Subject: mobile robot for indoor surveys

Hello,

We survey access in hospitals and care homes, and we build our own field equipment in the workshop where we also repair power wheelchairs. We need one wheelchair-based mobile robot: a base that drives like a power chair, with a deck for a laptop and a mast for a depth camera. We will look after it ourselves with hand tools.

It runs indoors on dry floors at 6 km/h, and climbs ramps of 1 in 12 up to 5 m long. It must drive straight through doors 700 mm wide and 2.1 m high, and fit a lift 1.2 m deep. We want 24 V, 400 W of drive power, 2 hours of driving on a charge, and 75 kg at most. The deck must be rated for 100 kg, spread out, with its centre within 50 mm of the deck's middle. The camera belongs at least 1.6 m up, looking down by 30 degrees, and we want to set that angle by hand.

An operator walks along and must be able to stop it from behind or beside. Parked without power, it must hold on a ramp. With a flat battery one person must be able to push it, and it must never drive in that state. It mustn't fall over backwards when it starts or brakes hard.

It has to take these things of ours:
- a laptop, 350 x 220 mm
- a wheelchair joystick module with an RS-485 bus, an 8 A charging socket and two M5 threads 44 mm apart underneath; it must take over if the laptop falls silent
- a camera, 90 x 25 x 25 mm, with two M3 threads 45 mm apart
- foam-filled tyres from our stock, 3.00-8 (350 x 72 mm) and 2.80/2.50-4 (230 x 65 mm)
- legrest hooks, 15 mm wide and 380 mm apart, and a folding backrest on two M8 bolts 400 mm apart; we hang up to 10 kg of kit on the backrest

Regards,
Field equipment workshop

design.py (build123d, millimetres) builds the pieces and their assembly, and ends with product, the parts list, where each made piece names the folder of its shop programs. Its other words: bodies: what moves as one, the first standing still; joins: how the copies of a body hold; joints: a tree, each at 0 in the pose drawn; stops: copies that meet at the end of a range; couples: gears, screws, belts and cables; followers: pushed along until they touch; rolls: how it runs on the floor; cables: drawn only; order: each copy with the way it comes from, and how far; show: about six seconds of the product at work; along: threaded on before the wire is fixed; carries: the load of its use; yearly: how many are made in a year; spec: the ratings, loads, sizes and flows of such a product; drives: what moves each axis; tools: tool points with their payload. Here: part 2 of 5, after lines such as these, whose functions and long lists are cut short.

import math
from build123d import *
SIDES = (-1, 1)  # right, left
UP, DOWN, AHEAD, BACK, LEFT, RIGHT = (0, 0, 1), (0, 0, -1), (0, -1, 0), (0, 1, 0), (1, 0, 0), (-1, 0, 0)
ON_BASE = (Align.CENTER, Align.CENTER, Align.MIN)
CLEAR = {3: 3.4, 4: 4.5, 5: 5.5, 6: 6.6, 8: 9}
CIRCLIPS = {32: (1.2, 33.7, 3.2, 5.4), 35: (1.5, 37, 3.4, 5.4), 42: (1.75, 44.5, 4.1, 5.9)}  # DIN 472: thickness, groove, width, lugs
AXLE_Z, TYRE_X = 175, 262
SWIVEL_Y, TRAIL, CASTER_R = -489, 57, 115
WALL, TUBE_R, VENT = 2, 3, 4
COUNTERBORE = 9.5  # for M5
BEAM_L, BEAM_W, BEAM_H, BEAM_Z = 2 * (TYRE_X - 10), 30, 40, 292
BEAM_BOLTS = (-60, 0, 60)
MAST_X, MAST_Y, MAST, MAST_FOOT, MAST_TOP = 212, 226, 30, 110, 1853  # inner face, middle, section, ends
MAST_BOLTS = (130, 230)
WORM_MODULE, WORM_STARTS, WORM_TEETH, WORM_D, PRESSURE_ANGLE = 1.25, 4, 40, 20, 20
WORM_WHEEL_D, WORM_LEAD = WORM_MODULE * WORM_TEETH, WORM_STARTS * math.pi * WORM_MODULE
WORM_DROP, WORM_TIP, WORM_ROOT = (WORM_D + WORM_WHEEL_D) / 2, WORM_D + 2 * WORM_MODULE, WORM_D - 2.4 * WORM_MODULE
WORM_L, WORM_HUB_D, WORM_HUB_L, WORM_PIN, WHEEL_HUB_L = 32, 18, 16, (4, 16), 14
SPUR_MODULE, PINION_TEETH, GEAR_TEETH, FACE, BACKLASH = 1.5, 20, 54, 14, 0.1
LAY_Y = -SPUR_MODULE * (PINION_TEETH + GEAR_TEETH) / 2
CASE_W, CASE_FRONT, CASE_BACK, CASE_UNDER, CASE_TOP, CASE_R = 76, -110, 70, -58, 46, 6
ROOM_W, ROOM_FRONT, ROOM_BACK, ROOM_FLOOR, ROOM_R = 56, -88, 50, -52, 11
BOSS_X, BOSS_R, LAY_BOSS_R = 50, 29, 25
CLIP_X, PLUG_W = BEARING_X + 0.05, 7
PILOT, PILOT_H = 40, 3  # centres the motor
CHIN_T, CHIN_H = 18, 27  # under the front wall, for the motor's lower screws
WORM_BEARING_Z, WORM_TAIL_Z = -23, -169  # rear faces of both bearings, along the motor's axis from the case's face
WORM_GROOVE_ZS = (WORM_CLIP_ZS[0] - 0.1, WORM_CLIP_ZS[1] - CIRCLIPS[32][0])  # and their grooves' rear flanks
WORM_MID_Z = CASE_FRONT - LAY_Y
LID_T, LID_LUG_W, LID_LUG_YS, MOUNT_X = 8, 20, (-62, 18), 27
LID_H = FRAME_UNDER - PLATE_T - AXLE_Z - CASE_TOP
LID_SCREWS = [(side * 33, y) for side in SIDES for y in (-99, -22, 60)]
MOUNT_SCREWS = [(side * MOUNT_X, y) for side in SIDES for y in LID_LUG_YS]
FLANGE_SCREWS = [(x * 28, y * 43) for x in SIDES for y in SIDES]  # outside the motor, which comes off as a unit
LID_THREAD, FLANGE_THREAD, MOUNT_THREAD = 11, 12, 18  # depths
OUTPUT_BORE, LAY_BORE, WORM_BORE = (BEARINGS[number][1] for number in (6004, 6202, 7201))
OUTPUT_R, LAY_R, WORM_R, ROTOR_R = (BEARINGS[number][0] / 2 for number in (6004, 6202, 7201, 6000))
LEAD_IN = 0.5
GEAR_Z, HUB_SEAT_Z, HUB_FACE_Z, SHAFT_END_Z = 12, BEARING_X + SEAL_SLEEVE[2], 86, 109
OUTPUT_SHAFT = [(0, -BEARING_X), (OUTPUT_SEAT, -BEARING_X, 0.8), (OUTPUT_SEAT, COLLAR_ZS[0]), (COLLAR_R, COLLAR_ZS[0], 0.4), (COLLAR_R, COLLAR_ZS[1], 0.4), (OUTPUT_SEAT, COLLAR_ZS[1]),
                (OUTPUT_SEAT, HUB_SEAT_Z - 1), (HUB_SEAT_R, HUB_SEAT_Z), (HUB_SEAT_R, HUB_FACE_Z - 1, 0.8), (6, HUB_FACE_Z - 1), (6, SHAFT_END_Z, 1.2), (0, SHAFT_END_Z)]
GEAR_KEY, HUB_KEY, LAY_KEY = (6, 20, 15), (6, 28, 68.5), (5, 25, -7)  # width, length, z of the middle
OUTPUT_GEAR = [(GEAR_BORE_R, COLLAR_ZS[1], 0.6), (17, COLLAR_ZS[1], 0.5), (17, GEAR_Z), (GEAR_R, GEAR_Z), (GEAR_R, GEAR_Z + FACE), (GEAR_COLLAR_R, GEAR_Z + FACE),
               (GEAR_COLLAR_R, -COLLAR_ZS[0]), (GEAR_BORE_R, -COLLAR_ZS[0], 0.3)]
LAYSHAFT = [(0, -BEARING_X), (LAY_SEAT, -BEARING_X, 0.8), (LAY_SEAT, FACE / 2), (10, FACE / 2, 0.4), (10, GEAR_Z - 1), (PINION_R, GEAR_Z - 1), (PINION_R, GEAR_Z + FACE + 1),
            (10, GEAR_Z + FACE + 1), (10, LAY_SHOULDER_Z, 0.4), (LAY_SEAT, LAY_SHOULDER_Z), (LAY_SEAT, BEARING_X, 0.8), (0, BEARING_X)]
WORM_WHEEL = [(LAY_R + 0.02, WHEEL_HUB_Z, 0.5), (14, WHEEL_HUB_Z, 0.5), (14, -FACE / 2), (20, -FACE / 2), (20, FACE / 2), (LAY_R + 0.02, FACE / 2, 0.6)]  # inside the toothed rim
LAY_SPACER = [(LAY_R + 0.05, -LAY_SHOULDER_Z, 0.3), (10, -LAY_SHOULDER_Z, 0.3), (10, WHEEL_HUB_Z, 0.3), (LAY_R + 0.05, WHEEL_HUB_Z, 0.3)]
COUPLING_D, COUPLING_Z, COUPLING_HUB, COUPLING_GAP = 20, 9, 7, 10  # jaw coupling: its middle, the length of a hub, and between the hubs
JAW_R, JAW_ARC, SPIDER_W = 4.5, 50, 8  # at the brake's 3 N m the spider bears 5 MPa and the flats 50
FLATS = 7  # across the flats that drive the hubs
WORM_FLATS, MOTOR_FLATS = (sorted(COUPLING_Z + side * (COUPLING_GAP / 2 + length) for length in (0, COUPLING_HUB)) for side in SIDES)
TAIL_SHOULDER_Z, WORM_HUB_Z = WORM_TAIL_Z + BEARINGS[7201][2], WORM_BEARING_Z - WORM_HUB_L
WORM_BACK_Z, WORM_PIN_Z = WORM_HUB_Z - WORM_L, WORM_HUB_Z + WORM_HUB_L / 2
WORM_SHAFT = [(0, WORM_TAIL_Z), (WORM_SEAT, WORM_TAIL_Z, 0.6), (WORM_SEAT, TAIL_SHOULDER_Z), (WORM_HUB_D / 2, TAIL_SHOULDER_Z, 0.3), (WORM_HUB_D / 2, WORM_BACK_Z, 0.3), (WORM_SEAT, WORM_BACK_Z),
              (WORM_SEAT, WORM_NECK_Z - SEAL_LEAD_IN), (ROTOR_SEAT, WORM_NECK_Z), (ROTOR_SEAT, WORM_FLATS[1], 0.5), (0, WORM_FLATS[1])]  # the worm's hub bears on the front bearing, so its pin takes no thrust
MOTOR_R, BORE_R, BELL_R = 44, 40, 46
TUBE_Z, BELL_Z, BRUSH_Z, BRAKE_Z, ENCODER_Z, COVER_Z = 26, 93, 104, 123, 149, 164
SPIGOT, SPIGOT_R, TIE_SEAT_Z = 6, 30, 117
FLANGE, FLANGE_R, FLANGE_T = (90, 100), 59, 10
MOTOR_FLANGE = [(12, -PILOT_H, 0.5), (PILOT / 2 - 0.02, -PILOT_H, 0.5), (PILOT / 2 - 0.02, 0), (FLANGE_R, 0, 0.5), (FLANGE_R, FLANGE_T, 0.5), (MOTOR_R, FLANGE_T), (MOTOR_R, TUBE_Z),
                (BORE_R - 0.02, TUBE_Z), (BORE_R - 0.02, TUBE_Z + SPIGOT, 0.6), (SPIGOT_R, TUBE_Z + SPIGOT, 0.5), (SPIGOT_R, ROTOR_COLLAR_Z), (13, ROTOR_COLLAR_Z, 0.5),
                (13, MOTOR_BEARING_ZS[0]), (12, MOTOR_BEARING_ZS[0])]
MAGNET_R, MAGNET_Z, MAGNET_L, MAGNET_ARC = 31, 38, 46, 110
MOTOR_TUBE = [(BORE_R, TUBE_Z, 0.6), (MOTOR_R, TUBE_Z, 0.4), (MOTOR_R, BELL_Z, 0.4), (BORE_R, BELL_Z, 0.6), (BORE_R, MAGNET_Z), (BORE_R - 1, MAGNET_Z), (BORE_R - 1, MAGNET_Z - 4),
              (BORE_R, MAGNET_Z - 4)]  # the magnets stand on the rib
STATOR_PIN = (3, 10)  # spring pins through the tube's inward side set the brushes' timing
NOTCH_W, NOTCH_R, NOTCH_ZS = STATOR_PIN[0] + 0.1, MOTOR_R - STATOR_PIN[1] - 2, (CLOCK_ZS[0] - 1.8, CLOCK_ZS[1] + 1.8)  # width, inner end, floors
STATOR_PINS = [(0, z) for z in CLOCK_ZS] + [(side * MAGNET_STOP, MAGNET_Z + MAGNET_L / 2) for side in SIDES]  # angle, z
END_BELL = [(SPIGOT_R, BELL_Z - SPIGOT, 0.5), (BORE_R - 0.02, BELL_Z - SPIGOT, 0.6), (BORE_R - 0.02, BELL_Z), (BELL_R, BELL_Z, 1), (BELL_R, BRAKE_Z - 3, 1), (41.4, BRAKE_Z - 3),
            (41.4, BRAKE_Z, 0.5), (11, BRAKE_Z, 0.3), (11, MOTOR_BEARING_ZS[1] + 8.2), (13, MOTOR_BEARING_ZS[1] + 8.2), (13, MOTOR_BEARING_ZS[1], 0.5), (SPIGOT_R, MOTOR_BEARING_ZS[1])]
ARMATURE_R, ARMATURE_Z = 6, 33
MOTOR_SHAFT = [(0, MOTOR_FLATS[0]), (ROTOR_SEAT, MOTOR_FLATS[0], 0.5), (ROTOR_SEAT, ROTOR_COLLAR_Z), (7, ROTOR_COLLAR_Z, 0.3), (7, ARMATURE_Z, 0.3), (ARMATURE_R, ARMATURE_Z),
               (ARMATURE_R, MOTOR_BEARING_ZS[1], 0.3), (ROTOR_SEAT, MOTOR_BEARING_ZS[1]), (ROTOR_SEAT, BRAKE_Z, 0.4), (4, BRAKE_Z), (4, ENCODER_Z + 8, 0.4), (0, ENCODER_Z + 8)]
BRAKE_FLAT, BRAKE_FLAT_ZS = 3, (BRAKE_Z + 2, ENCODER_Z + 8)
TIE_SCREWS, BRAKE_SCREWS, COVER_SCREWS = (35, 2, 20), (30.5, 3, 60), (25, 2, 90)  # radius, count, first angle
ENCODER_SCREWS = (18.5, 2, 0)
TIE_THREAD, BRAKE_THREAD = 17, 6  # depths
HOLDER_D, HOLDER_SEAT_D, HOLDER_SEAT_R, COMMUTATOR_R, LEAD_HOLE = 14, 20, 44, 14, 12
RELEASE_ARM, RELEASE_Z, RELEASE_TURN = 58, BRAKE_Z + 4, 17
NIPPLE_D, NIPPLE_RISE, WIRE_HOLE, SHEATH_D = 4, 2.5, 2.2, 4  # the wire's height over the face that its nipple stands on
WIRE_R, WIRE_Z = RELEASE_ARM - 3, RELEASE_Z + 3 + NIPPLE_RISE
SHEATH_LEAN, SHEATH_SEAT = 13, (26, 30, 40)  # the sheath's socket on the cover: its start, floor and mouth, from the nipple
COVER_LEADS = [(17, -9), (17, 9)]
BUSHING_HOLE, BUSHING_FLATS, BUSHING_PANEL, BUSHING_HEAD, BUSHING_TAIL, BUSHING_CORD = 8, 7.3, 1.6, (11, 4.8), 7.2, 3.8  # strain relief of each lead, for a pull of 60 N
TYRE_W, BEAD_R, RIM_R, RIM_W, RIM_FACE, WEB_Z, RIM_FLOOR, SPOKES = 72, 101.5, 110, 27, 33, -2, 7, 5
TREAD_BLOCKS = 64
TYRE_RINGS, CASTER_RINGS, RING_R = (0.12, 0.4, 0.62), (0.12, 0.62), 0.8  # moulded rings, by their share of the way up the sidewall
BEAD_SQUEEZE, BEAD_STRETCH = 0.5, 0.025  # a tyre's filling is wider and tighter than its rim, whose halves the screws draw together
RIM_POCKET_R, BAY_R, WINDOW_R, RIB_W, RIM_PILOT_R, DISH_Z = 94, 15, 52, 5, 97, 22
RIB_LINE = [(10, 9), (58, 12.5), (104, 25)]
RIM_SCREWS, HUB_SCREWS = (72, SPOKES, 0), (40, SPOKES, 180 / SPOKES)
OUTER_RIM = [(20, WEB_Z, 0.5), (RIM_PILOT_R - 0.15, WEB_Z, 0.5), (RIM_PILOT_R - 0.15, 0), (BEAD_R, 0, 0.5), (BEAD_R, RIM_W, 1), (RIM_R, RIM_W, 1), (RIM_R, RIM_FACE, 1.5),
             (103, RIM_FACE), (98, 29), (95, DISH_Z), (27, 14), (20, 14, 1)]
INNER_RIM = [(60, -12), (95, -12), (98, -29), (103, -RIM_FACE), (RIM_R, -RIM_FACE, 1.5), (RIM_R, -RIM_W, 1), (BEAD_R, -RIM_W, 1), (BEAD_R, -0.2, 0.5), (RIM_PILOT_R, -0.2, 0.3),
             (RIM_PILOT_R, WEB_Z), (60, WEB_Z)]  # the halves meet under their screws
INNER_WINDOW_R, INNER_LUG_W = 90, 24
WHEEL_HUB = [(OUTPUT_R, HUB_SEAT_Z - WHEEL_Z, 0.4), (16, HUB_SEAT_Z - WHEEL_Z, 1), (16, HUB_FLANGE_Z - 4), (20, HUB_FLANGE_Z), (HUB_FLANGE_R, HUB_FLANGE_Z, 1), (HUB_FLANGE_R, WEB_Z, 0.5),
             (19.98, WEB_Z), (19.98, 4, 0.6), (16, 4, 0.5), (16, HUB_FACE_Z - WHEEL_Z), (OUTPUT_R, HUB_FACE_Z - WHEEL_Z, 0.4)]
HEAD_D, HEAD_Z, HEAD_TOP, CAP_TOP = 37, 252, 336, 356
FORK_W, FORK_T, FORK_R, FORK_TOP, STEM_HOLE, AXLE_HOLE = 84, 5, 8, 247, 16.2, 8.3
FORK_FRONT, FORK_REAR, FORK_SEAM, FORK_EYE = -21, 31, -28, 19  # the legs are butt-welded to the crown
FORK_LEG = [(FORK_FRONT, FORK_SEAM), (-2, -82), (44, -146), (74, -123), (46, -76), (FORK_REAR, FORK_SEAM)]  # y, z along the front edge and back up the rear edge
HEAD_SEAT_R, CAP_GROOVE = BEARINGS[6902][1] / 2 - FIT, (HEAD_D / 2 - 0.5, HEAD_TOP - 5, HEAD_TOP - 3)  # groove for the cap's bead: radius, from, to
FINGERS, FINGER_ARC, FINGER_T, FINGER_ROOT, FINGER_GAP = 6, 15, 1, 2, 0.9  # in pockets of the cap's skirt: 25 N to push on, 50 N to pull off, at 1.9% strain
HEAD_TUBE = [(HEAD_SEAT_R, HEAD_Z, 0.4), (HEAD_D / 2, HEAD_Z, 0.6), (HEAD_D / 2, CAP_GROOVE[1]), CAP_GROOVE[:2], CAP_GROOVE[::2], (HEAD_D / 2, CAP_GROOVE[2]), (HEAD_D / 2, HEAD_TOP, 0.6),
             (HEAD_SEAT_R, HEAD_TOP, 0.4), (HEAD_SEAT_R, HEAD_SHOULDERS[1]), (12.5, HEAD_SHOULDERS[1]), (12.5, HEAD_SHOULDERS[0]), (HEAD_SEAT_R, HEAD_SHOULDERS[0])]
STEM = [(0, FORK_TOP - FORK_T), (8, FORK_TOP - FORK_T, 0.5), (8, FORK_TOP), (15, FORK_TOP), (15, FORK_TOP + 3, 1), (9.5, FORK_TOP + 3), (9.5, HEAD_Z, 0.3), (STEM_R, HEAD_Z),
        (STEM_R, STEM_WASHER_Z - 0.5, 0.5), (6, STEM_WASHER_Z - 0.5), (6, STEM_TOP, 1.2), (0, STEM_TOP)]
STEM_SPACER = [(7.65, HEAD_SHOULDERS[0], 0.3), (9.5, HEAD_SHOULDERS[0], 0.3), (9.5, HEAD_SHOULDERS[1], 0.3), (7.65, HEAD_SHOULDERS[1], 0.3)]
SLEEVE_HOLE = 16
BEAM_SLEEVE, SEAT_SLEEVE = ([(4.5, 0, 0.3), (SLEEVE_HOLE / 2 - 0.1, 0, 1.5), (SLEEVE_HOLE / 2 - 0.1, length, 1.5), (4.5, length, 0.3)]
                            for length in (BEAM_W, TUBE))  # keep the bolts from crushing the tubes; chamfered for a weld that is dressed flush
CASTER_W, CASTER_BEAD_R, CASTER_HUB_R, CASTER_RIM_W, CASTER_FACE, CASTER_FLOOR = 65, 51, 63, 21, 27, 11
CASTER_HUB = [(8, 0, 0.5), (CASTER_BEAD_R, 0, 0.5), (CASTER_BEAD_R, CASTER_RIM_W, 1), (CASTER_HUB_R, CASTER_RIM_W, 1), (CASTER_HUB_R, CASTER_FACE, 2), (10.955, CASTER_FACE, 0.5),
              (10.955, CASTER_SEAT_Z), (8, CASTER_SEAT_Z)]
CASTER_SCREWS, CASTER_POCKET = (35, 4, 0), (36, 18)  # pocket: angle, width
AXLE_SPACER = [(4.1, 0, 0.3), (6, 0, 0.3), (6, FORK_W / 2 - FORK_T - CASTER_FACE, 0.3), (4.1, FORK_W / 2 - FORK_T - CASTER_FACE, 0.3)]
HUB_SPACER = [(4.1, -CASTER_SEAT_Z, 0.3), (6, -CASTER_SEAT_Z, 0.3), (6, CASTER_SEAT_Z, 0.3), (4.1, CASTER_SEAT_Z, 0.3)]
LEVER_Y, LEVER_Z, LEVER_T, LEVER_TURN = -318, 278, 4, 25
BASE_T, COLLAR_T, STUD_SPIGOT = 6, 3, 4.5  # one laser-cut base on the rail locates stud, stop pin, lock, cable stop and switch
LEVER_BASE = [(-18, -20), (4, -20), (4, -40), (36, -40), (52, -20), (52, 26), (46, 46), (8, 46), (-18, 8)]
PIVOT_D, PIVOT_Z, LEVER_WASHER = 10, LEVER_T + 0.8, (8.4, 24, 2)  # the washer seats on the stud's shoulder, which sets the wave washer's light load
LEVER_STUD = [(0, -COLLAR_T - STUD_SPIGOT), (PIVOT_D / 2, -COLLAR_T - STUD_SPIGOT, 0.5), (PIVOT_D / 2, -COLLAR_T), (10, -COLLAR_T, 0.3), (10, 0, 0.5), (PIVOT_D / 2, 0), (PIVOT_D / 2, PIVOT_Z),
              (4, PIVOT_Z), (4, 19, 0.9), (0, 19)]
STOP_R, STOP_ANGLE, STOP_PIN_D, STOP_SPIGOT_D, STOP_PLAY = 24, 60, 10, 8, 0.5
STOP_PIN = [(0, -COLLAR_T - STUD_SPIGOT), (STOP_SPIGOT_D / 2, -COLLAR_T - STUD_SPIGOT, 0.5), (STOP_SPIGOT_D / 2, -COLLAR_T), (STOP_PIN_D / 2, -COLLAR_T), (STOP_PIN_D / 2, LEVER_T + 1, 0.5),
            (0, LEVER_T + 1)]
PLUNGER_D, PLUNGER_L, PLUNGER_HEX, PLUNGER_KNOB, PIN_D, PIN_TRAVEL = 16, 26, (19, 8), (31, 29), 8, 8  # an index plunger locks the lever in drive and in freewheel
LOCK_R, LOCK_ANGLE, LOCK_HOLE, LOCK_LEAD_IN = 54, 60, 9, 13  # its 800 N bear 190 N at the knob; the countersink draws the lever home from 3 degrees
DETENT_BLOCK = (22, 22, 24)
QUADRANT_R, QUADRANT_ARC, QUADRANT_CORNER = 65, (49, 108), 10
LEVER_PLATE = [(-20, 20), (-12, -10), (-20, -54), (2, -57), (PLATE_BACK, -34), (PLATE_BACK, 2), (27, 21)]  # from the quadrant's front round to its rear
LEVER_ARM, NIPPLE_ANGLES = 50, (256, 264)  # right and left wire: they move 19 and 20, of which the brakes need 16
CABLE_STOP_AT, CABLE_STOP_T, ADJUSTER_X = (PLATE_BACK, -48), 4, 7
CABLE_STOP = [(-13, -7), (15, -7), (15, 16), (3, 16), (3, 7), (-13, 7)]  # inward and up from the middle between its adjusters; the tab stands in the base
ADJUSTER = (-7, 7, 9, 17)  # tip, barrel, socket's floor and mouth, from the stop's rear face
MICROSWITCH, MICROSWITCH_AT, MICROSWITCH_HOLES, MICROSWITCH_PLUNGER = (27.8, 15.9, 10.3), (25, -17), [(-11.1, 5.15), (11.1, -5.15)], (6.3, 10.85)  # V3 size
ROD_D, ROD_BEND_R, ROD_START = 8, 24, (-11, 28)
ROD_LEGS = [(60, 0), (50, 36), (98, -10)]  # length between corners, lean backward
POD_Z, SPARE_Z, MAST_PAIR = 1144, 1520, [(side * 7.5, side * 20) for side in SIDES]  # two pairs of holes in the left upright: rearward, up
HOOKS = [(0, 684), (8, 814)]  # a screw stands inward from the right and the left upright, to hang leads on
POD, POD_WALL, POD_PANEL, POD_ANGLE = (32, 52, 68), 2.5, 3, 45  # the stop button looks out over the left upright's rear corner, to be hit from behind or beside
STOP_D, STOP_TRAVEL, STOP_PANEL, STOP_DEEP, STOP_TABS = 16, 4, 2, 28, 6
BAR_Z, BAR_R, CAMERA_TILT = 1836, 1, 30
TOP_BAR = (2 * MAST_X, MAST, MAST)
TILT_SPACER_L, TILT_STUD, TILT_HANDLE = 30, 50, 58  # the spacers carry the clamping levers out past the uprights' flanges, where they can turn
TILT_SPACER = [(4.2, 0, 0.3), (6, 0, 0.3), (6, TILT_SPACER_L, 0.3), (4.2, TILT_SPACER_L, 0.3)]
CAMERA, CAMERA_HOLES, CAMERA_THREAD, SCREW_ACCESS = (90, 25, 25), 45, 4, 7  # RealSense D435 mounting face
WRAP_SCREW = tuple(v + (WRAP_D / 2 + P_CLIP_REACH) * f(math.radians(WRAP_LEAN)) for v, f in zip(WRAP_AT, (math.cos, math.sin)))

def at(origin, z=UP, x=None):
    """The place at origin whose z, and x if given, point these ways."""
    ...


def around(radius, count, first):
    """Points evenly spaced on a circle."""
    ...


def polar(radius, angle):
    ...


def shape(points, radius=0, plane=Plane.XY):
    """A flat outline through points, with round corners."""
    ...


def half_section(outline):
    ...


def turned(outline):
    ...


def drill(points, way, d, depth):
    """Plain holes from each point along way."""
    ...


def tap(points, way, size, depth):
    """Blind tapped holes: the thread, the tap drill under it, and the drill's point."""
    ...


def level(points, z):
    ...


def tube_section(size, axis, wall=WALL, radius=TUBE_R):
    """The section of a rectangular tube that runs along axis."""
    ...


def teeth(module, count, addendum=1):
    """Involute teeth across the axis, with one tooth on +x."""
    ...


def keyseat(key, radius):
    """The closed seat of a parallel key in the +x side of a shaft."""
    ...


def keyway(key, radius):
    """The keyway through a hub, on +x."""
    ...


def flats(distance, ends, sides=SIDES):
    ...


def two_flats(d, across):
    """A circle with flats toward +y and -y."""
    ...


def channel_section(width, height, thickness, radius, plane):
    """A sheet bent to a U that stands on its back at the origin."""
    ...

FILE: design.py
def upright_holes(side):
    """The holes in an upright's back: x, z and diameter."""
    own = [(y, height + z, CLEAR[3]) for height in (POD_Z, SPARE_Z) for y, z in MAST_PAIR] if side > 0 else [(WRAP_SCREW[0] - MAST_Y, WRAP_SCREW[1], CLEAR[4])]
    return [(-side * y, z - MAST_FOOT, d) for y, z, d in [*[(0, z, CLEAR[8]) for z in (*MAST_BOLTS, BAR_Z)], (*HOOKS[side > 0], CLEAR[4]), *own]]


def mast_upright(side):
    with BuildPart() as upright:
        with BuildSketch():
            Rectangle(MAST, MAST, align=(Align.CENTER, Align.MIN))
            with Locations((0, WALL)):
                Rectangle(MAST - 2 * WALL, MAST, align=(Align.CENTER, Align.MIN), mode=Mode.SUBTRACT)
        extrude(amount=MAST_TOP - MAST_FOOT)
        for x, z, d in upright_holes(side):
            drill([(x, 0, z)], BACK, d, WALL)
    return upright.part


def make_right_mast_upright():
    return mast_upright(-1)


def make_left_mast_upright():
    return mast_upright(1)


POD_AXIS = at((0, 0, 0), (*polar(1, POD_ANGLE), 0), (*polar(1, POD_ANGLE + 90), 0))


def make_stop_pod():
    """x runs outward and y rearward from the middle of the upright."""
    width, height, length = POD
    web = WALL - MAST / 2
    with BuildPart() as pod:
        for wall, end, mode in ((0, length, Mode.ADD), (POD_WALL, length - POD_PANEL, Mode.SUBTRACT)):
            with BuildSketch(Plane(POD_AXIS)):
                RectangleRounded(width - 2 * wall, height - 2 * wall, 5 - wall)
            extrude(amount=end, mode=mode)
        with Locations(POD_AXIS):
            Cylinder(STOP_D / 2 + 0.1, length, align=ON_BASE, mode=Mode.SUBTRACT)
        Box(MAST + 0.4, MAST + 0.4, height, mode=Mode.SUBTRACT)  # saddle for the upright's corner
        with Locations(*[(web, y, z) for y, z in MAST_PAIR]):
            Box(MAST, 10.5, 12, align=(Align.MIN, Align.CENTER, Align.CENTER))  # lugs that reach into the channel
        drill([(web, y, z) for y, z in MAST_PAIR], LEFT, 2.2, 14)
    return pod.part


def make_top_bar():
    with BuildPart() as bar:
        extrude(tube_section(TOP_BAR, "X", radius=BAR_R), TOP_BAR[0] / 2, both=True)
        holes = [(side * CAMERA_HOLES / 2, 0, 0) for side in SIDES]
        drill(holes, AHEAD, CLEAR[3], MAST)
        drill(holes, BACK, SCREW_ACCESS, MAST)  # for the screws' heads
    return bar.part


def make_tilt_spacer():
    return turned(TILT_SPACER)


def make_tilt_lever():
    """Its hub seats on z = 0, and the handle points along x."""
    with BuildPart() as lever:
        revolve(half_section([(0, -TILT_STUD), (4, -TILT_STUD, 0.6), (4, 0), (7, 0), (9, 6), (9, 28, 2), (0, 28)]), Axis.Z)
        with Locations(at((0, 0, 16), (1, 0, 0.3))):
            Cone(6, 7.5, TILT_HANDLE, align=ON_BASE)
    return lever.part


# ---------------------------------------------------------------- casters

def make_caster_beam():
    with BuildPart() as beam:
        extrude(tube_section((BEAM_L, BEAM_W, BEAM_H), "X"), BEAM_L / 2, both=True)
        drill([(side * TYRE_X, 0, -BEAM_H / 2) for side in SIDES], UP, HEAD_D, BEAM_H)  # coped to the head tubes
        drill([(x, -BEAM_W / 2, 0) for x in BEAM_BOLTS], BACK, SLEEVE_HOLE, BEAM_W)
        drill([(TYRE_X / 2, 0, 0)], DOWN, VENT, BEAM_H)
    return beam.part


def make_head_tube():
    return turned(HEAD_TUBE)


def make_beam_sleeve():
    return turned(BEAM_SLEEVE)


def make_fork_leg():
    """x runs along the trail and y up, from the crown's top."""
    with BuildPart() as leg:
        with BuildSketch():
            with BuildLine():
                Line(FORK_LEG[5], FORK_LEG[0])
                ThreePointArc(*FORK_LEG[:3])
                ThreePointArc(FORK_LEG[2], (TRAIL + 0.7 * FORK_EYE, CASTER_R - FORK_TOP - 0.7 * FORK_EYE), FORK_LEG[3])
                ThreePointArc(*FORK_LEG[3:])
            make_face()
        extrude(amount=FORK_T, dir=UP)
        drill([(TRAIL, CASTER_R - FORK_TOP, 0)], UP, AXLE_HOLE, FORK_T)
    return leg.part


def make_fork_crown():
    with BuildPart() as crown:
        extrude(channel_section(FORK_W, -FORK_SEAM, FORK_T, FORK_R, Plane(origin=(0, FORK_FRONT, 0), x_dir=LEFT, z_dir=BACK)), FORK_REAR - FORK_FRONT, dir=BACK)
        drill([(0, 0, 0)], DOWN, STEM_HOLE, FORK_T)
    return crown.part


def make_caster_stem():
    return turned(STEM)


def make_stem_spacer():
    return turned(STEM_SPACER)


def make_caster_cap():
    top, bore, skirt = CAP_TOP - HEAD_TOP, HEAD_D / 2 + 0.15, -6
    bead, lip = CAP_GROOVE[0] + 0.1, CAP_GROOVE[2] - HEAD_TOP + 0.1
    back = bore + FINGER_T
    pocket = [(bore - FINGER_GAP, skirt), (back + FINGER_GAP, skirt), (back + FINGER_GAP, FINGER_ROOT), (bore - FINGER_GAP, FINGER_ROOT)]
    finger = [(bore, FINGER_ROOT), (back, FINGER_ROOT), (back, skirt + 0.4), (bore, skirt + 0.4), (bore, lip - 2.2), (bead, lip - 1), (bead, lip - (bore - bead)), (bore, lip)]  # 25 degrees on, 45 off
    slit = math.degrees(FINGER_GAP / bore)
    with BuildPart() as cap:
        revolve(half_section([(bore, skirt, 0.4), (22, skirt, 0.4), (22, 4, 2), (15.5, 6), (14.5, top, 2), (10, top), (9, top - 1.2), (0, top - 1.2), (0, top - 3.2), (11.5, top - 3.2, 1), (11.5, 1.5),
                              (15, 1.5), (15, 0), (bore, 0)]), Axis.Z)
        for k in range(FINGERS):
            revolve(Rot(0, 0, 360 * k / FINGERS - slit) * half_section(pocket), Axis.Z, FINGER_ARC + 2 * slit, mode=Mode.SUBTRACT)
            revolve(Rot(0, 0, 360 * k / FINGERS) * half_section(finger), Axis.Z, FINGER_ARC)
    return cap.part


def caster_pockets():
    radius, count, first = CASTER_SCREWS
    with BuildSketch() as pockets:
        for k in range(count):
            SlotArc(Edge.make_circle(radius, start_angle=first + 360 * k / count - CASTER_POCKET[0] / 2, end_angle=first + 360 * k / count + CASTER_POCKET[0] / 2), CASTER_POCKET[1])
    return pockets.sketch


def make_caster_hub():
    with BuildPart() as hub:
        revolve(half_section(CASTER_HUB), Axis.Z)
        extrude(Pos(0, 0, CASTER_FLOOR) * caster_pockets(), CASTER_FACE, dir=UP, mode=Mode.SUBTRACT)
        drill(level(around(*CASTER_SCREWS), 0), UP, CLEAR[6], CASTER_FLOOR)
    return hub.part


def make_axle_spacer():
    return turned(AXLE_SPACER)


def make_hub_spacer():
    return turned(HUB_SPACER)


def tyre_section(bead, rim, rim_w, width, radius, shoulder, rings):
    """A filled tyre between the rim's flanges; shoulder: how far the tread falls off, and its half width."""
    (fall, tread), rim_w, bead = shoulder, rim_w + BEAD_SQUEEZE, bead * (1 - BEAD_STRETCH)
    with BuildSketch(Plane.XZ) as section:
        with BuildLine():
            for side in SIDES:
                Polyline((bead + 1, side * rim_w), (rim + 0.5, side * rim_w), (rim + 1.5, side * (width / 2 - 4)))
                Line((bead, side * (rim_w - 1)), (bead + 1, side * rim_w))
                sidewall = ThreePointArc((rim + 1.5, side * (width / 2 - 4)), (rim + 0.4 * (radius - rim), side * width / 2), (radius - fall, side * tread))
            Line((bead, 1 - rim_w), (bead, rim_w - 1))
            ThreePointArc((radius - fall, -tread), (radius, 0), (radius - fall, tread))
        make_face()
        with Locations(*[((sidewall @ share).X, side * (sidewall @ share).Y) for share in rings for side in SIDES]):
            Circle(RING_R)
    return section.sketch


def make_caster_tyre():
    with BuildPart() as tyre:
        revolve(tyre_section(CASTER_BEAD_R, CASTER_HUB_R, CASTER_RIM_W, CASTER_W, CASTER_R, (15, 27), CASTER_RINGS), Axis.Z)
        with BuildSketch(Plane.XZ):
            with Locations(*[(CASTER_R - fall, side * z) for side in SIDES for z, fall in ((3.5, 0.2), (10.5, 1.8), (17, 4.9), (22.5, 9.2))]):
                Circle(1.3)
        revolve(axis=Axis.Z, mode=Mode.SUBTRACT)  # grooves between the ribs
    return tyre.part


# ---------------------------------------------------------------- drive wheels

def make_drive_tyre():
    with BuildPart() as tyre:
        revolve(tyre_section(BEAD_R, RIM_R, RIM_W, TYRE_W, AXLE_Z, (8, 29), TYRE_RINGS), Axis.Z)
        with BuildSketch(Plane.XZ):
            with Locations((AXLE_Z, 0), (AXLE_Z - 1.6, 13), (AXLE_Z - 1.6, -13)):
                Rectangle(7, 2.4)
        revolve(axis=Axis.Z, mode=Mode.SUBTRACT)
        with BuildPart(mode=Mode.PRIVATE) as pitch:  # the cross grooves of one pitch
            for side in SIDES:
                with Locations(Rot(0, 0, side * 90 / TREAD_BLOCKS)):
                    add(extrude(shape([(AXLE_Z - 5, side * 13), (AXLE_Z + 2, side * 13), (AXLE_Z + 2, side * 38), (AXLE_Z - 23, side * 38), (AXLE_Z - 10, side * 27)], plane=Plane.XZ),
                                2.2, both=True, mode=Mode.PRIVATE))
                with Locations(Rot(0, 0, -side * 90 / TREAD_BLOCKS) * Pos(AXLE_Z, 0, side * 6.5) * Rot(20, 0, 0)):
                    Box(8, 2.4, 12.5)
        with PolarLocations(0, TREAD_BLOCKS):
            add(pitch.part, mode=Mode.SUBTRACT)
    return tyre.part


def spoke(spread):
    """The band along +x between a pair of ribs, wider by spread on each side."""
    with BuildSketch() as band:
        with BuildLine():
            for side in SIDES:
                ThreePointArc(*[(x, side * (y + spread)) for x, y in RIB_LINE])
            for x, y in (RIB_LINE[0], RIB_LINE[-1]):
                Line((x, y + spread), (x, -y - spread))
        make_face()
    return band.sketch


def rim_bays(inside):
    """The bays between the pairs of ribs, from this radius outward."""
    with BuildSketch() as bays:
        Circle(RIM_POCKET_R)
        Circle(inside, mode=Mode.SUBTRACT)
        with PolarLocations(0, SPOKES):
            add(spoke(RIB_W / 2), mode=Mode.SUBTRACT)
        fillet(bays.vertices().filter_by(lambda v: math.hypot(v.X, v.Y) > 25), 4.5)
        if apexes := bays.vertices().filter_by(lambda v: math.hypot(v.X, v.Y) < 25):
            fillet(apexes, 9)
    return bays.sketch


def rim_slots():
    with BuildSketch() as slots:
        with PolarLocations(0, SPOKES):
            add(spoke(-RIB_W / 2))
        Circle(RIM_POCKET_R, mode=Mode.INTERSECT)
        Circle(27, mode=Mode.SUBTRACT)
        fillet(slots.vertices(), 4.5)
    return slots.sketch


def make_outer_rim():
    with BuildPart() as rim:
        revolve(half_section(OUTER_RIM), Axis.Z)
        for relief in (rim_bays(BAY_R), rim_slots()):
            extrude(Pos(0, 0, RIM_FLOOR) * relief, RIM_FACE, dir=UP, mode=Mode.SUBTRACT)
        extrude(Pos(0, 0, WEB_Z) * rim_bays(WINDOW_R), RIM_FLOOR - WEB_Z, dir=UP, mode=Mode.SUBTRACT)
        drill(level(around(*RIM_SCREWS) + around(*HUB_SCREWS), WEB_Z), UP, CLEAR[8], RIM_FLOOR - WEB_Z)
    return rim.part


def inner_windows():
    with BuildSketch() as windows:
        Circle(INNER_WINDOW_R)
        Circle(INNER_RIM[0][0] - 10, mode=Mode.SUBTRACT)
        with PolarLocations(RIM_SCREWS[0], SPOKES):
            Rectangle(60, INNER_LUG_W, mode=Mode.SUBTRACT)
        fillet(windows.vertices(), 7)
    return windows.sketch


def make_inner_rim():
    with BuildPart() as rim:
        revolve(half_section(INNER_RIM), Axis.Z)
        extrude(inner_windows(), RIM_FACE, dir=DOWN, mode=Mode.SUBTRACT)
        drill(level(around(*RIM_SCREWS), 0), DOWN, 8, RIM_FACE)
    return rim.part


def make_wheel_hub():
    with BuildPart() as hub:
        revolve(half_section(WHEEL_HUB), Axis.Z)
        keyway(HUB_KEY, OUTPUT_R)
        drill(level(around(*HUB_SCREWS), 0), DOWN, 8, 15)
    return hub.part


# ---------------------------------------------------------------- gearbox

def case_outline():
    with BuildSketch() as outline:
        with Locations((0, (CASE_FRONT + CASE_BACK) / 2)):
            RectangleRounded(CASE_W, CASE_BACK - CASE_FRONT, CASE_R)
    return outline.sketch


def case_chin():
    with BuildSketch() as chin:
        with Locations((0, CASE_FRONT + CHIN_T / 2)):
            RectangleRounded(CASE_W, CHIN_T, CASE_R)
    return chin.sketch


def case_room():
    with BuildSketch() as room:
        with Locations((0, (ROOM_FRONT + ROOM_BACK) / 2)):
            RectangleRounded(ROOM_W, ROOM_BACK - ROOM_FRONT, ROOM_R)
    return room.sketch


def case_boss():
    lean = math.asin((BOSS_R - LAY_BOSS_R) / -LAY_Y)
    with BuildSketch(Plane.YZ) as boss:
        Circle(BOSS_R)
        with Locations((LAY_Y, 0)):
            Circle(LAY_BOSS_R)
        Polygon(*[(y - r * math.sin(lean), side * r * math.cos(lean)) for y, r, side in ((0, BOSS_R, -1), (0, BOSS_R, 1), (LAY_Y, LAY_BOSS_R, 1), (LAY_Y, LAY_BOSS_R, -1))], align=None)
    return boss.sketch


def clip_groove(bore, z):
    """The part of a bore's outline that is a DIN 472 groove, rising from z."""
    thickness, groove = CIRCLIPS[bore][:2]
    return [(bore / 2, z), (groove / 2, z), (groove / 2, z + thickness + 0.1), (bore / 2, z + thickness + 0.1)]


def make_gear_case():
    with BuildPart() as case:
        extrude(Pos(0, 0, CASE_UNDER) * case_outline(), CASE_TOP - CASE_UNDER)
        extrude(Pos(0, 0, CASE_UNDER) * case_chin(), CHIN_H, dir=DOWN)
        extrude(case_boss(), BOSS_X, both=True)
        extrude(Pos(0, 0, ROOM_FLOOR) * case_room(), CASE_TOP - ROOM_FLOOR, mode=Mode.SUBTRACT)
        for y, bore in ((0, OUTPUT_BORE), (LAY_Y, LAY_BORE)):
            seat = turned([(0, 0), (bore / 2, 0), *clip_groove(bore, CLIP_X), (bore / 2, BOSS_X - LEAD_IN), (bore / 2 + LEAD_IN, BOSS_X), (0, BOSS_X)])
            with Locations(at((0, y, 0), LEFT), at((0, y, 0), RIGHT)):
                add(seat, mode=Mode.SUBTRACT)
        r, pilot_z, back_z = WORM_BORE / 2, -PILOT_H - 0.5, CASE_FRONT - CASE_BACK
        way = turned([(0, back_z), (r + LEAD_IN, back_z), (r, back_z + LEAD_IN), *clip_groove(WORM_BORE, WORM_GROOVE_ZS[1]), *clip_groove(WORM_BORE, WORM_GROOVE_ZS[0]), (r, pilot_z - LEAD_IN),
                      (r + LEAD_IN, pilot_z), (PILOT / 2, pilot_z), (PILOT / 2, -LEAD_IN), (PILOT / 2 + LEAD_IN, 0), (0, 0)])
        with Locations(at((0, CASE_FRONT, -WORM_DROP), AHEAD)):
            add(way, mode=Mode.SUBTRACT)
        tap(level(LID_SCREWS, CASE_TOP), DOWN, 5, LID_THREAD)
        tap([(x, CASE_FRONT, z - WORM_DROP) for x, z in FLANGE_SCREWS], BACK, 5, FLANGE_THREAD)
    return case.part


def lid_lugs():
    with BuildSketch() as lugs:
        with Locations(*[(0, y) for y in LID_LUG_YS]):
            RectangleRounded(CASE_W - 2, LID_LUG_W, 6)
    return lugs.sketch


def make_gear_lid():
    with BuildPart() as lid:
        extrude(case_outline(), LID_T)
        extrude(lid_lugs(), LID_H)
        drill(level(LID_SCREWS, 0), UP, CLEAR[5], LID_T)
        tap(level(MOUNT_SCREWS, LID_H), DOWN, 8, MOUNT_THREAD)
    return lid.part


def make_worm():
    slope, start = math.tan(math.radians(PRESSURE_ANGLE)), WORM_MID_Z - 1.5 * WORM_LEAD
    half = lambda r: math.pi * WORM_MODULE / 4 + BACKLASH / 2 + (r - WORM_D / 2) * slope
    root, out, bore = WORM_ROOT / 2, WORM_TIP / 2 + 0.5, WORM_R + 0.01  # H7: it slides on, and its pin drives it
    with BuildPart() as groove:  # one turn of one groove
        with BuildLine():
            Helix(WORM_LEAD, WORM_LEAD, root, center=(0, 0, start))
        sweep(shape([(root, start - half(root)), (out, start - half(out)), (out, start + half(out)), (root, start + half(root))], plane=Plane.XZ), is_frenet=True)
    with BuildPart() as worm:
        revolve(half_section([(bore, WORM_BACK_Z, 0.4), (WORM_TIP / 2, WORM_BACK_Z, 1.5), (WORM_TIP / 2, WORM_HUB_Z, 1.5), (bore, WORM_HUB_Z)]), Axis.Z)
        for turn in range(3):
            for k in range(WORM_STARTS):
                with Locations(Pos(0, 0, turn * WORM_LEAD) * Rot(0, 0, 360 * k / WORM_STARTS)):
                    add(groove.part, mode=Mode.SUBTRACT)
        revolve(half_section([(bore, WORM_HUB_Z), (WORM_HUB_D / 2, WORM_HUB_Z), (WORM_HUB_D / 2, WORM_BEARING_Z, 0.4), (bore, WORM_BEARING_Z, 0.4)]), Axis.Z)
        drill([(-WORM_HUB_D / 2, 0, WORM_PIN_Z)], LEFT, WORM_PIN[0], WORM_HUB_D)
    return worm.part


def make_worm_shaft():
    with BuildPart() as shaft:
        revolve(half_section(WORM_SHAFT), Axis.Z)
        flats(FLATS / 2, WORM_FLATS)
        drill([(-WORM_HUB_D / 2, 0, WORM_PIN_Z)], LEFT, WORM_PIN[0], WORM_HUB_D)
    return shaft.part


def make_worm_wheel():
    """Its flanks, which are hobbed to wrap round the worm, are drawn as plain helices"""
    twist = math.degrees(FACE * WORM_LEAD / (math.pi * WORM_D) / (WORM_WHEEL_D / 2))
    with BuildPart() as wheel:
        section = Pos(0, 0, -FACE / 2) * Rot(0, 0, -twist / 2) * teeth(WORM_MODULE, WORM_TEETH, addendum=1.4)
        add(Solid.extrude_linear_with_rotation(section.face(), (0, 0, -FACE / 2), (0, 0, FACE), twist))
        Torus(WORM_DROP, WORM_D / 2 - WORM_MODULE, mode=Mode.SUBTRACT)  # throat
        Hole(max(r for r, *_ in WORM_WHEEL))
        revolve(half_section(WORM_WHEEL), Axis.Z)
        keyway(LAY_KEY, LAY_R)
    return wheel.part


def make_layshaft():
    with BuildPart() as shaft:
        revolve(half_section([(min(r, 12), *rest) for r, *rest in LAYSHAFT]), Axis.Z)
        extrude(Pos(0, 0, GEAR_Z - 1) * teeth(SPUR_MODULE, PINION_TEETH), FACE + 2, dir=UP)
        keyseat(LAY_KEY, LAY_R)
    return shaft.part


def make_layshaft_spacer():
    return turned(LAY_SPACER)


def make_output_gear():
    with BuildPart() as gear:
        extrude(Pos(0, 0, GEAR_Z) * teeth(SPUR_MODULE, GEAR_TEETH), FACE, dir=UP)
        Hole(30)
        revolve(half_section([(min(r, 30), *rest) for r, *rest in OUTPUT_GEAR]), Axis.Z)
        keyway(GEAR_KEY, OUTPUT_R)
    return gear.part


def make_output_shaft():
    with BuildPart() as shaft:
        revolve(half_section(OUTPUT_SHAFT), Axis.Z)
        keyseat(GEAR_KEY, OUTPUT_R)
        keyseat(HUB_KEY, OUTPUT_R)
    return shaft.part


# ---------------------------------------------------------------- motor

def notch(floor, way):
    """The notch in a spigot, on +x, that a pin of the motor's tube enters."""
    with BuildSketch(Plane.XY.offset(floor)) as slot:
        SlotCenterPoint((MOTOR_R, 0), (NOTCH_R + NOTCH_W / 2, 0), NOTCH_W)
    extrude(slot.sketch, SPIGOT, dir=way, mode=Mode.SUBTRACT)


def make_motor_flange():
    with BuildPart() as flange:
        revolve(half_section(MOTOR_FLANGE), Axis.Z)
        Box(*FLANGE, 4 * TUBE_Z, mode=Mode.INTERSECT)
        drill(level(FLANGE_SCREWS, 0), UP, CLEAR[5], FLANGE_T)
        tap(level(around(*TIE_SCREWS), TUBE_Z + SPIGOT), DOWN, 5, TIE_THREAD)
        notch(NOTCH_ZS[0], UP)
    return flange.part


STATOR_PIN_PLACES = [at((*polar(MOTOR_R, angle), z), (*polar(1, angle), 0), UP) for angle, z in STATOR_PINS]


def make_motor_tube():
    with BuildPart() as tube:
        revolve(half_section(MOTOR_TUBE), Axis.Z)
        with Locations(*STATOR_PIN_PLACES):
            Cylinder(STATOR_PIN[0] / 2, STATOR_PIN[1], mode=Mode.SUBTRACT)
    return tube.part

def make_end_bell():
    with BuildPart() as bell:
        revolve(half_section(END_BELL), Axis.Z)
        with Locations(*level(around(*TIE_SCREWS), BRAKE_Z)):
            CounterBoreHole(CLEAR[5] / 2, COUNTERBORE / 2, BRAKE_Z - TIE_SEAT_Z)
        tap(level(around(*BRAKE_SCREWS), BRAKE_Z), DOWN, 4, BRAKE_THREAD)
        for side in SIDES:
            drill([(0, 0, BRUSH_Z)], (0, side, 0), HOLDER_D, BELL_R)
            drill([(0, side * HOLDER_SEAT_R, BRUSH_Z)], (0, side, 0), HOLDER_SEAT_D, 5)
        drill([(0, 0, BRUSH_Z)], LEFT, LEAD_HOLE, BELL_R + 1)
        notch(NOTCH_ZS[1], DOWN)
    return bell.part


def make_motor_shaft():
    with BuildPart() as shaft:
        revolve(half_section(MOTOR_SHAFT), Axis.Z)
        flats(FLATS / 2, MOTOR_FLATS)
        flats(BRAKE_FLAT, BRAKE_FLAT_ZS, sides=(1,))
    return shaft.part


SHEATH_SOCKETS = [at((WIRE_R, 0, WIRE_Z), (*polar(1, side * (90 + SHEATH_LEAN)), 0), UP) for side in SIDES]  # one for each side of the robot


def make_brake_cover():
    rim, shoulder = BRAKE_Z - 3, ENCODER_Z + 3
    start, floor, mouth = SHEATH_SEAT
    with BuildPart() as cover:
        revolve(half_section([(41.6, rim), (MOTOR_R, rim), (MOTOR_R, shoulder, 3), (33, shoulder + 3), (30, COVER_Z, 2), (0, COVER_Z), (0, COVER_Z - 2.4), (28, COVER_Z - 2.4),
                              (31, shoulder + 0.8), (41.6, shoulder - 2)]), Axis.Z)
        with PolarLocations(MOTOR_R, 8, start_angle=22.5):
            with Locations((0, 0, rim + 10)):
                Box(2.4, 5, 18, align=ON_BASE)  # grip ribs
        with Locations(*level(around(*COVER_SCREWS), ENCODER_Z)):
            Cylinder(5.5, COVER_Z - ENCODER_Z - 1, align=ON_BASE)
        with Locations(*level(around(*COVER_SCREWS), COVER_Z)):
            CounterBoreHole(CLEAR[4] / 2, 3.9, COVER_Z - ENCODER_Z - 6)
        for side, socket in zip(SIDES, SHEATH_SOCKETS):
            with Locations(socket * Pos(0, -side * 11, floor + 2)):
                Box(9, 22, 8)
            with Locations(socket):
                add(turned([(0, start), (4.5, start), (4.5, mouth), (0, mouth)]))
                add(turned([(0, start), (WIRE_HOLE / 2, start), (WIRE_HOLE / 2, floor), (SHEATH_D / 2 + 0.25, floor), (SHEATH_D / 2 + 0.25, mouth), (0, mouth)]), mode=Mode.SUBTRACT)
        drill([(0, 0, rim)], UP, 83.2, 20)
        with Locations((MOTOR_R, 0, rim)):
            Box(20, 40, RELEASE_Z + 4 - rim, align=ON_BASE, mode=Mode.SUBTRACT)  # the release arm swings here
        with BuildSketch(Plane.XY.offset(COVER_Z)):
            with Locations(*COVER_LEADS):
                add(two_flats(BUSHING_HOLE, BUSHING_FLATS))
        extrude(amount=-BUSHING_PANEL, mode=Mode.SUBTRACT)
        drill(level(COVER_LEADS, COVER_Z - BUSHING_PANEL), DOWN, BUSHING_HEAD[0], 2)  # thins the wall for the bushings' barbs
    return cover.part


def make_magnet():
    with BuildPart() as magnet:
        with BuildSketch(Plane.YZ.rotated((0, 0, -MAGNET_ARC / 2))):
            with Locations((MAGNET_R, MAGNET_Z)):
                Rectangle(BORE_R - 0.05 - MAGNET_R, MAGNET_L, align=(Align.MIN, Align.MIN))
        revolve(axis=Axis.Z, revolution_arc=MAGNET_ARC)
    return magnet.part


def make_armature():
    with BuildPart() as armature:
        revolve(half_section([(ARMATURE_R - 0.02, ARMATURE_Z), (26, ARMATURE_Z, 4), (26, 41), (30, 41), (30, 81), (26, 81), (26, 89, 4), (16, 92), (16, 95), (COMMUTATOR_R, 95), (COMMUTATOR_R, 111),
                              (ARMATURE_R - 0.02, 111)]), Axis.Z)
        with PolarLocations(30, 16):
            with Locations((0, 0, 61)):
                Box(5, 2.5, 40, mode=Mode.SUBTRACT)  # slots of the stack
        with PolarLocations(COMMUTATOR_R, 16, start_angle=11):
            with Locations((0, 0, 103)):
                Box(1.6, 0.6, 16, mode=Mode.SUBTRACT)  # gaps between the commutator's bars
    return armature.part


def make_brush_holder():
    """z runs outward from the motor's axis."""
    with BuildPart() as holder:
        revolve(half_section([(0, 16), (HOLDER_D / 2 + 0.045, 16, 0.5), (HOLDER_D / 2 + 0.045, HOLDER_SEAT_R), (9.8, HOLDER_SEAT_R), (9.8, 50, 0.6), (7, 50), (7, 45), (0, 45)]), Axis.Z)
        Box(6.1, 10.1, 100, mode=Mode.SUBTRACT)
    return holder.part


def make_brush():
    with BuildPart() as brush:
        with Locations((0, 0, 12)):
            Box(6, 10, 17, align=ON_BASE)
            Cylinder(2.5, 32.5, align=ON_BASE)  # its spring and lead
        with Locations((0, 0, 44.4)):
            Box(6, 10, 0.6, align=ON_BASE)
        Cylinder(COMMUTATOR_R, 20, rotation=(90, 0, 0), mode=Mode.SUBTRACT)
    return brush.part


def make_brush_cap():
    with BuildPart() as cap:
        revolve(half_section([(0, 45), (7, 45), (7, 49.5), (0, 49.5)]), Axis.Z)
        with Locations((0, 0, 49.5)):
            Box(10, 1.5, 3, mode=Mode.SUBTRACT)
    return cap.part


def coupling_sectors(inside, ends, arc, middles):
    section = shape([(inside, ends[0]), (COUPLING_D / 2, ends[0]), (COUPLING_D / 2, ends[1]), (inside, ends[1])], plane=Plane.XZ)
    for middle in middles:
        revolve(Rot(0, 0, middle - arc / 2) * section, Axis.Z, arc)


def make_coupling_hub():
    """About the coupling's middle."""
    face, back = COUPLING_GAP / 2, COUPLING_GAP / 2 + COUPLING_HUB
    with BuildPart() as hub:
        revolve(half_section([(0, face), (COUPLING_D / 2, face), (COUPLING_D / 2, back, 0.5), (0, back)]), Axis.Z)
        extrude(Rot(0, 0, 90) * two_flats(2 * ROTOR_R, FLATS), back, dir=UP, mode=Mode.SUBTRACT)
        coupling_sectors(JAW_R + 0.6, (-SPIDER_W / 2, face), JAW_ARC, (45, 225))
    return hub.part


def make_coupling_spider():
    with BuildPart() as spider:
        Cylinder(JAW_R, SPIDER_W)
        coupling_sectors(JAW_R - 1, (-SPIDER_W / 2, SPIDER_W / 2), 90 - JAW_ARC, range(0, 360, 90))
        with PolarLocations(COUPLING_D / 2 - 2.5, 4):
            Cylinder(1, COUPLING_GAP)  # pips keep it off the hubs' faces
    return spider.part


def make_brake_body():
    with BuildPart() as body:
        revolve(half_section([(11, BRAKE_Z), (35, BRAKE_Z), (35, ENCODER_Z, 1), (6, ENCODER_Z), (6, BRAKE_Z + 15), (26, BRAKE_Z + 15), (26, BRAKE_Z + 8), (11, BRAKE_Z + 8)]), Axis.Z)
        with Locations((38, 0, RELEASE_Z - 0.2)):
            Box(26, 36, 3.4, align=ON_BASE, mode=Mode.SUBTRACT)
        drill(level(around(*BRAKE_SCREWS), BRAKE_Z), UP, CLEAR[4], ENCODER_Z - BRAKE_Z)
        drill(level(around(*BRAKE_SCREWS), ENCODER_Z), DOWN, 7.6, 6)
        drill(level(around(*COVER_SCREWS), ENCODER_Z), DOWN, 4, 8)
        drill(level(around(*ENCODER_SCREWS), ENCODER_Z), DOWN, 3, 8)
    return body.part


def flatted_bore(play):
    """A bore for the motor shaft's brake end."""
    with BuildSketch() as section:
        Circle(4 + play)
        with Locations((BRAKE_FLAT + play, 0)):
            Rectangle(4, 10, align=(Align.MIN, Align.CENTER), mode=Mode.SUBTRACT)
    extrude(section.sketch, COVER_Z, mode=Mode.SUBTRACT)


def make_brake_disc():
    with BuildPart() as disc:
        revolve(half_section([(0, BRAKE_FLAT_ZS[0]), (9, BRAKE_FLAT_ZS[0]), (9, BRAKE_Z + 8.1), (25, BRAKE_Z + 8.1), (25, BRAKE_Z + 14.9), (0, BRAKE_Z + 14.9)]), Axis.Z)
        flatted_bore(0.01)
    return disc.part


def make_brake_release():
    with BuildPart() as arm:
        with BuildSketch(Plane.XY.offset(RELEASE_Z)):
            with Locations((25.2, 0)):
                RectangleRounded(RELEASE_ARM + 3 - 25.2, 9, 4, align=(Align.MIN, Align.CENTER))
            with Locations((WIRE_R, 0)):
                Circle(NIPPLE_D / 2, mode=Mode.SUBTRACT)
        extrude(amount=3)
    return arm.part


def make_screw_nipple():
    """Stands on z = 0, and clamps a wire that runs along y."""
    shank, top = NIPPLE_D / 2 + 0.03, NIPPLE_RISE + 5
    with BuildPart() as nipple:
        revolve(half_section([(0, -3), (shank, -3, 0.3), (shank, 0), (3.5, 0), (3.5, top - 2), (2.75, top - 2), (2.75, top, 0.4), (0, top)]), Axis.Z)
        drill([(0, -4, NIPPLE_RISE)], BACK, 1.8, 8)
        with Locations((0, 0, top)):
            Box(6, 0.8, 2, mode=Mode.SUBTRACT)
    return nipple.part


def make_encoder():
    with BuildPart() as encoder:
        with BuildSketch(Plane.XY.offset(ENCODER_Z)):
            SlotOverall(44, 9)
        extrude(amount=2)
        revolve(half_section([(0, ENCODER_Z), (14.5, ENCODER_Z), (14.5, ENCODER_Z + 10, 1), (0, ENCODER_Z + 10)]), Axis.Z)
        drill([(0, 0, ENCODER_Z)], UP, 24, 8.8)
        drill(level(around(*ENCODER_SCREWS), ENCODER_Z), UP, CLEAR[3], 2)
    return encoder.part


def make_encoder_disc():
    with BuildPart() as disc:
        revolve(half_section([(0, ENCODER_Z + 1), (6, ENCODER_Z + 1), (6, ENCODER_Z + 6), (11, ENCODER_Z + 6), (11, ENCODER_Z + 7), (0, ENCODER_Z + 7)]), Axis.Z)
        flatted_bore(-0.015)
    return disc.part


# ---------------------------------------------------------------- freewheel lever

def make_lever_stud():
    return turned(LEVER_STUD)


def make_stop_pin():
    return turned(STOP_PIN)


STOP_PIN_AT, NIPPLES_AT = polar(STOP_R, STOP_ANGLE), [polar(LEVER_ARM, angle) for angle in NIPPLE_ANGLES]
LOCK_AT, FREEWHEEL_AT = polar(LOCK_R, LOCK_ANGLE), polar(LOCK_R, LOCK_ANGLE + LEVER_TURN)
MICROSWITCH_SCREWS = [(MICROSWITCH_AT[0] - y, MICROSWITCH_AT[1] - x) for x, y in MICROSWITCH_HOLES]
ADJUSTERS_AT = [(side * ADJUSTER_X, 0) for side in SIDES]


def lever_base_blank():
    with BuildSketch() as blank:
        add(shape(LEVER_BASE, 3))
        with Locations(LOCK_AT):
            Rectangle(DETENT_BLOCK[0] + 0.2, DETENT_BLOCK[1], mode=Mode.SUBTRACT)
        with Locations((CABLE_STOP_AT[0], CABLE_STOP_AT[1] + max(y for _, y in CABLE_STOP))):
            Rectangle(CABLE_STOP_T + 0.2, 20, align=(Align.MIN, Align.MAX), mode=Mode.SUBTRACT)
        Circle(PIVOT_D / 2 + 0.05, mode=Mode.SUBTRACT)
        with Locations(STOP_PIN_AT):
            Circle(STOP_SPIGOT_D / 2 + 0.05, mode=Mode.SUBTRACT)
    return blank.sketch


def make_lever_base():
    with BuildPart() as base:
        extrude(lever_base_blank(), BASE_T, dir=UP)
        drill(level(MICROSWITCH_SCREWS, 0), UP, 3, BASE_T)
    return base.part


def lever_plate_blank():
    rim = [polar(QUADRANT_R, angle) for angle in (QUADRANT_ARC[0], sum(QUADRANT_ARC) / 2, QUADRANT_ARC[1])]
    inset = math.degrees(STOP_PLAY / STOP_R)
    with BuildSketch() as blank:
        with BuildLine():
            ThreePointArc(*rim)
            Polyline(rim[-1], *LEVER_PLATE, rim[0])
        make_face()
        for points, radius in ((rim[::2], QUADRANT_CORNER), (LEVER_PLATE, 4)):
            fillet([blank.vertices().sort_by_distance((*corner, 0))[0] for corner in points], radius)
        Circle(PIVOT_D / 2 + 0.1, mode=Mode.SUBTRACT)
        SlotArc(Edge.make_circle(STOP_R, start_angle=STOP_ANGLE + inset, end_angle=STOP_ANGLE + LEVER_TURN - inset), STOP_PIN_D + 2 * STOP_PLAY, mode=Mode.SUBTRACT)
    return blank.sketch


def make_lever_plate():
    with BuildPart() as plate:
        extrude(lever_plate_blank(), LEVER_T, dir=UP)
        drill(level(NIPPLES_AT, 0), UP, NIPPLE_D, LEVER_T)
        drill(level([FREEWHEEL_AT], 0), UP, LOCK_HOLE, LEVER_T)
        with Locations(at((*LOCK_AT, 0), DOWN)):
            CounterSinkHole(LOCK_HOLE / 2, LOCK_LEAD_IN / 2, counter_sink_angle=90)
    return plate.part


def make_detent_block():
    with BuildPart() as block:
        Box(*DETENT_BLOCK, align=(Align.CENTER, Align.CENTER, Align.MAX))
        Hole(PLUNGER_D / 2)
    return block.part


def make_plunger_body():
    with BuildPart() as body:
        revolve(half_section([(0, -PLUNGER_L), (PLUNGER_D / 2, -PLUNGER_L, 0.9), (PLUNGER_D / 2, 0), (0, 0)]), Axis.Z)
        hexagon(PLUNGER_HEX[0], 0, PLUNGER_HEX[1])
        Hole(PIN_D / 2 + 0.03)
    return body.part


def make_plunger_pin():
    low, r, height = PLUNGER_HEX[1] + 0.3, PLUNGER_KNOB[0] / 2, PLUNGER_KNOB[1]
    tip = -PLUNGER_L - PIN_TRAVEL
    with BuildPart() as pin:
        with BuildSketch(Plane.XZ):
            with BuildLine():
                neck = Spline((0.62 * r, low), (0.94 * r, low + 0.55 * height), tangents=((-0.1, 1), (1, 0.9)))
                rim = ThreePointArc(neck @ 1, (r, low + 0.65 * height), (0.93 * r, low + 0.76 * height))
                crown = Spline(rim @ 1, (0, low + height), tangents=((-0.6, 0.5), (-1, 0)))
                Polyline(crown @ 1, (0, tip), (PIN_D / 2 - 0.6, tip), (PIN_D / 2, tip + 0.6), (PIN_D / 2, low), neck @ 0)
            make_face()
        revolve(axis=Axis.Z)
    return pin.part


def rod_corners():
    points = [ROD_START]
    for length, lean in ROD_LEGS:
        points.append((points[-1][0] + length * math.sin(math.radians(lean)), points[-1][1] + length * math.cos(math.radians(lean))))
    return points


def make_lever_rod():
    with BuildPart() as rod:
        with BuildLine():
            FilletPolyline(*rod_corners(), radius=ROD_BEND_R)
        with BuildSketch(Plane(origin=(*ROD_START, 0), z_dir=BACK)):
            Circle(ROD_D / 2)
        sweep()
    return rod.part


def make_cable_stop():
    with BuildPart() as stop:
        extrude(shape(CABLE_STOP, 1), CABLE_STOP_T, dir=UP)
        drill(level(ADJUSTERS_AT, 0), UP, 5, CABLE_STOP_T)
    return stop.part


def make_cable_adjuster():
    tip, barrel, floor, mouth = ADJUSTER
    return turned([(WIRE_HOLE / 2, tip), (2.5, tip, 0.5), (2.5, barrel), (3.75, barrel, 0.5), (3.75, mouth, 0.5), (SHEATH_D / 2 + 0.15, mouth), (SHEATH_D / 2 + 0.15, floor), (WIRE_HOLE / 2, floor)])
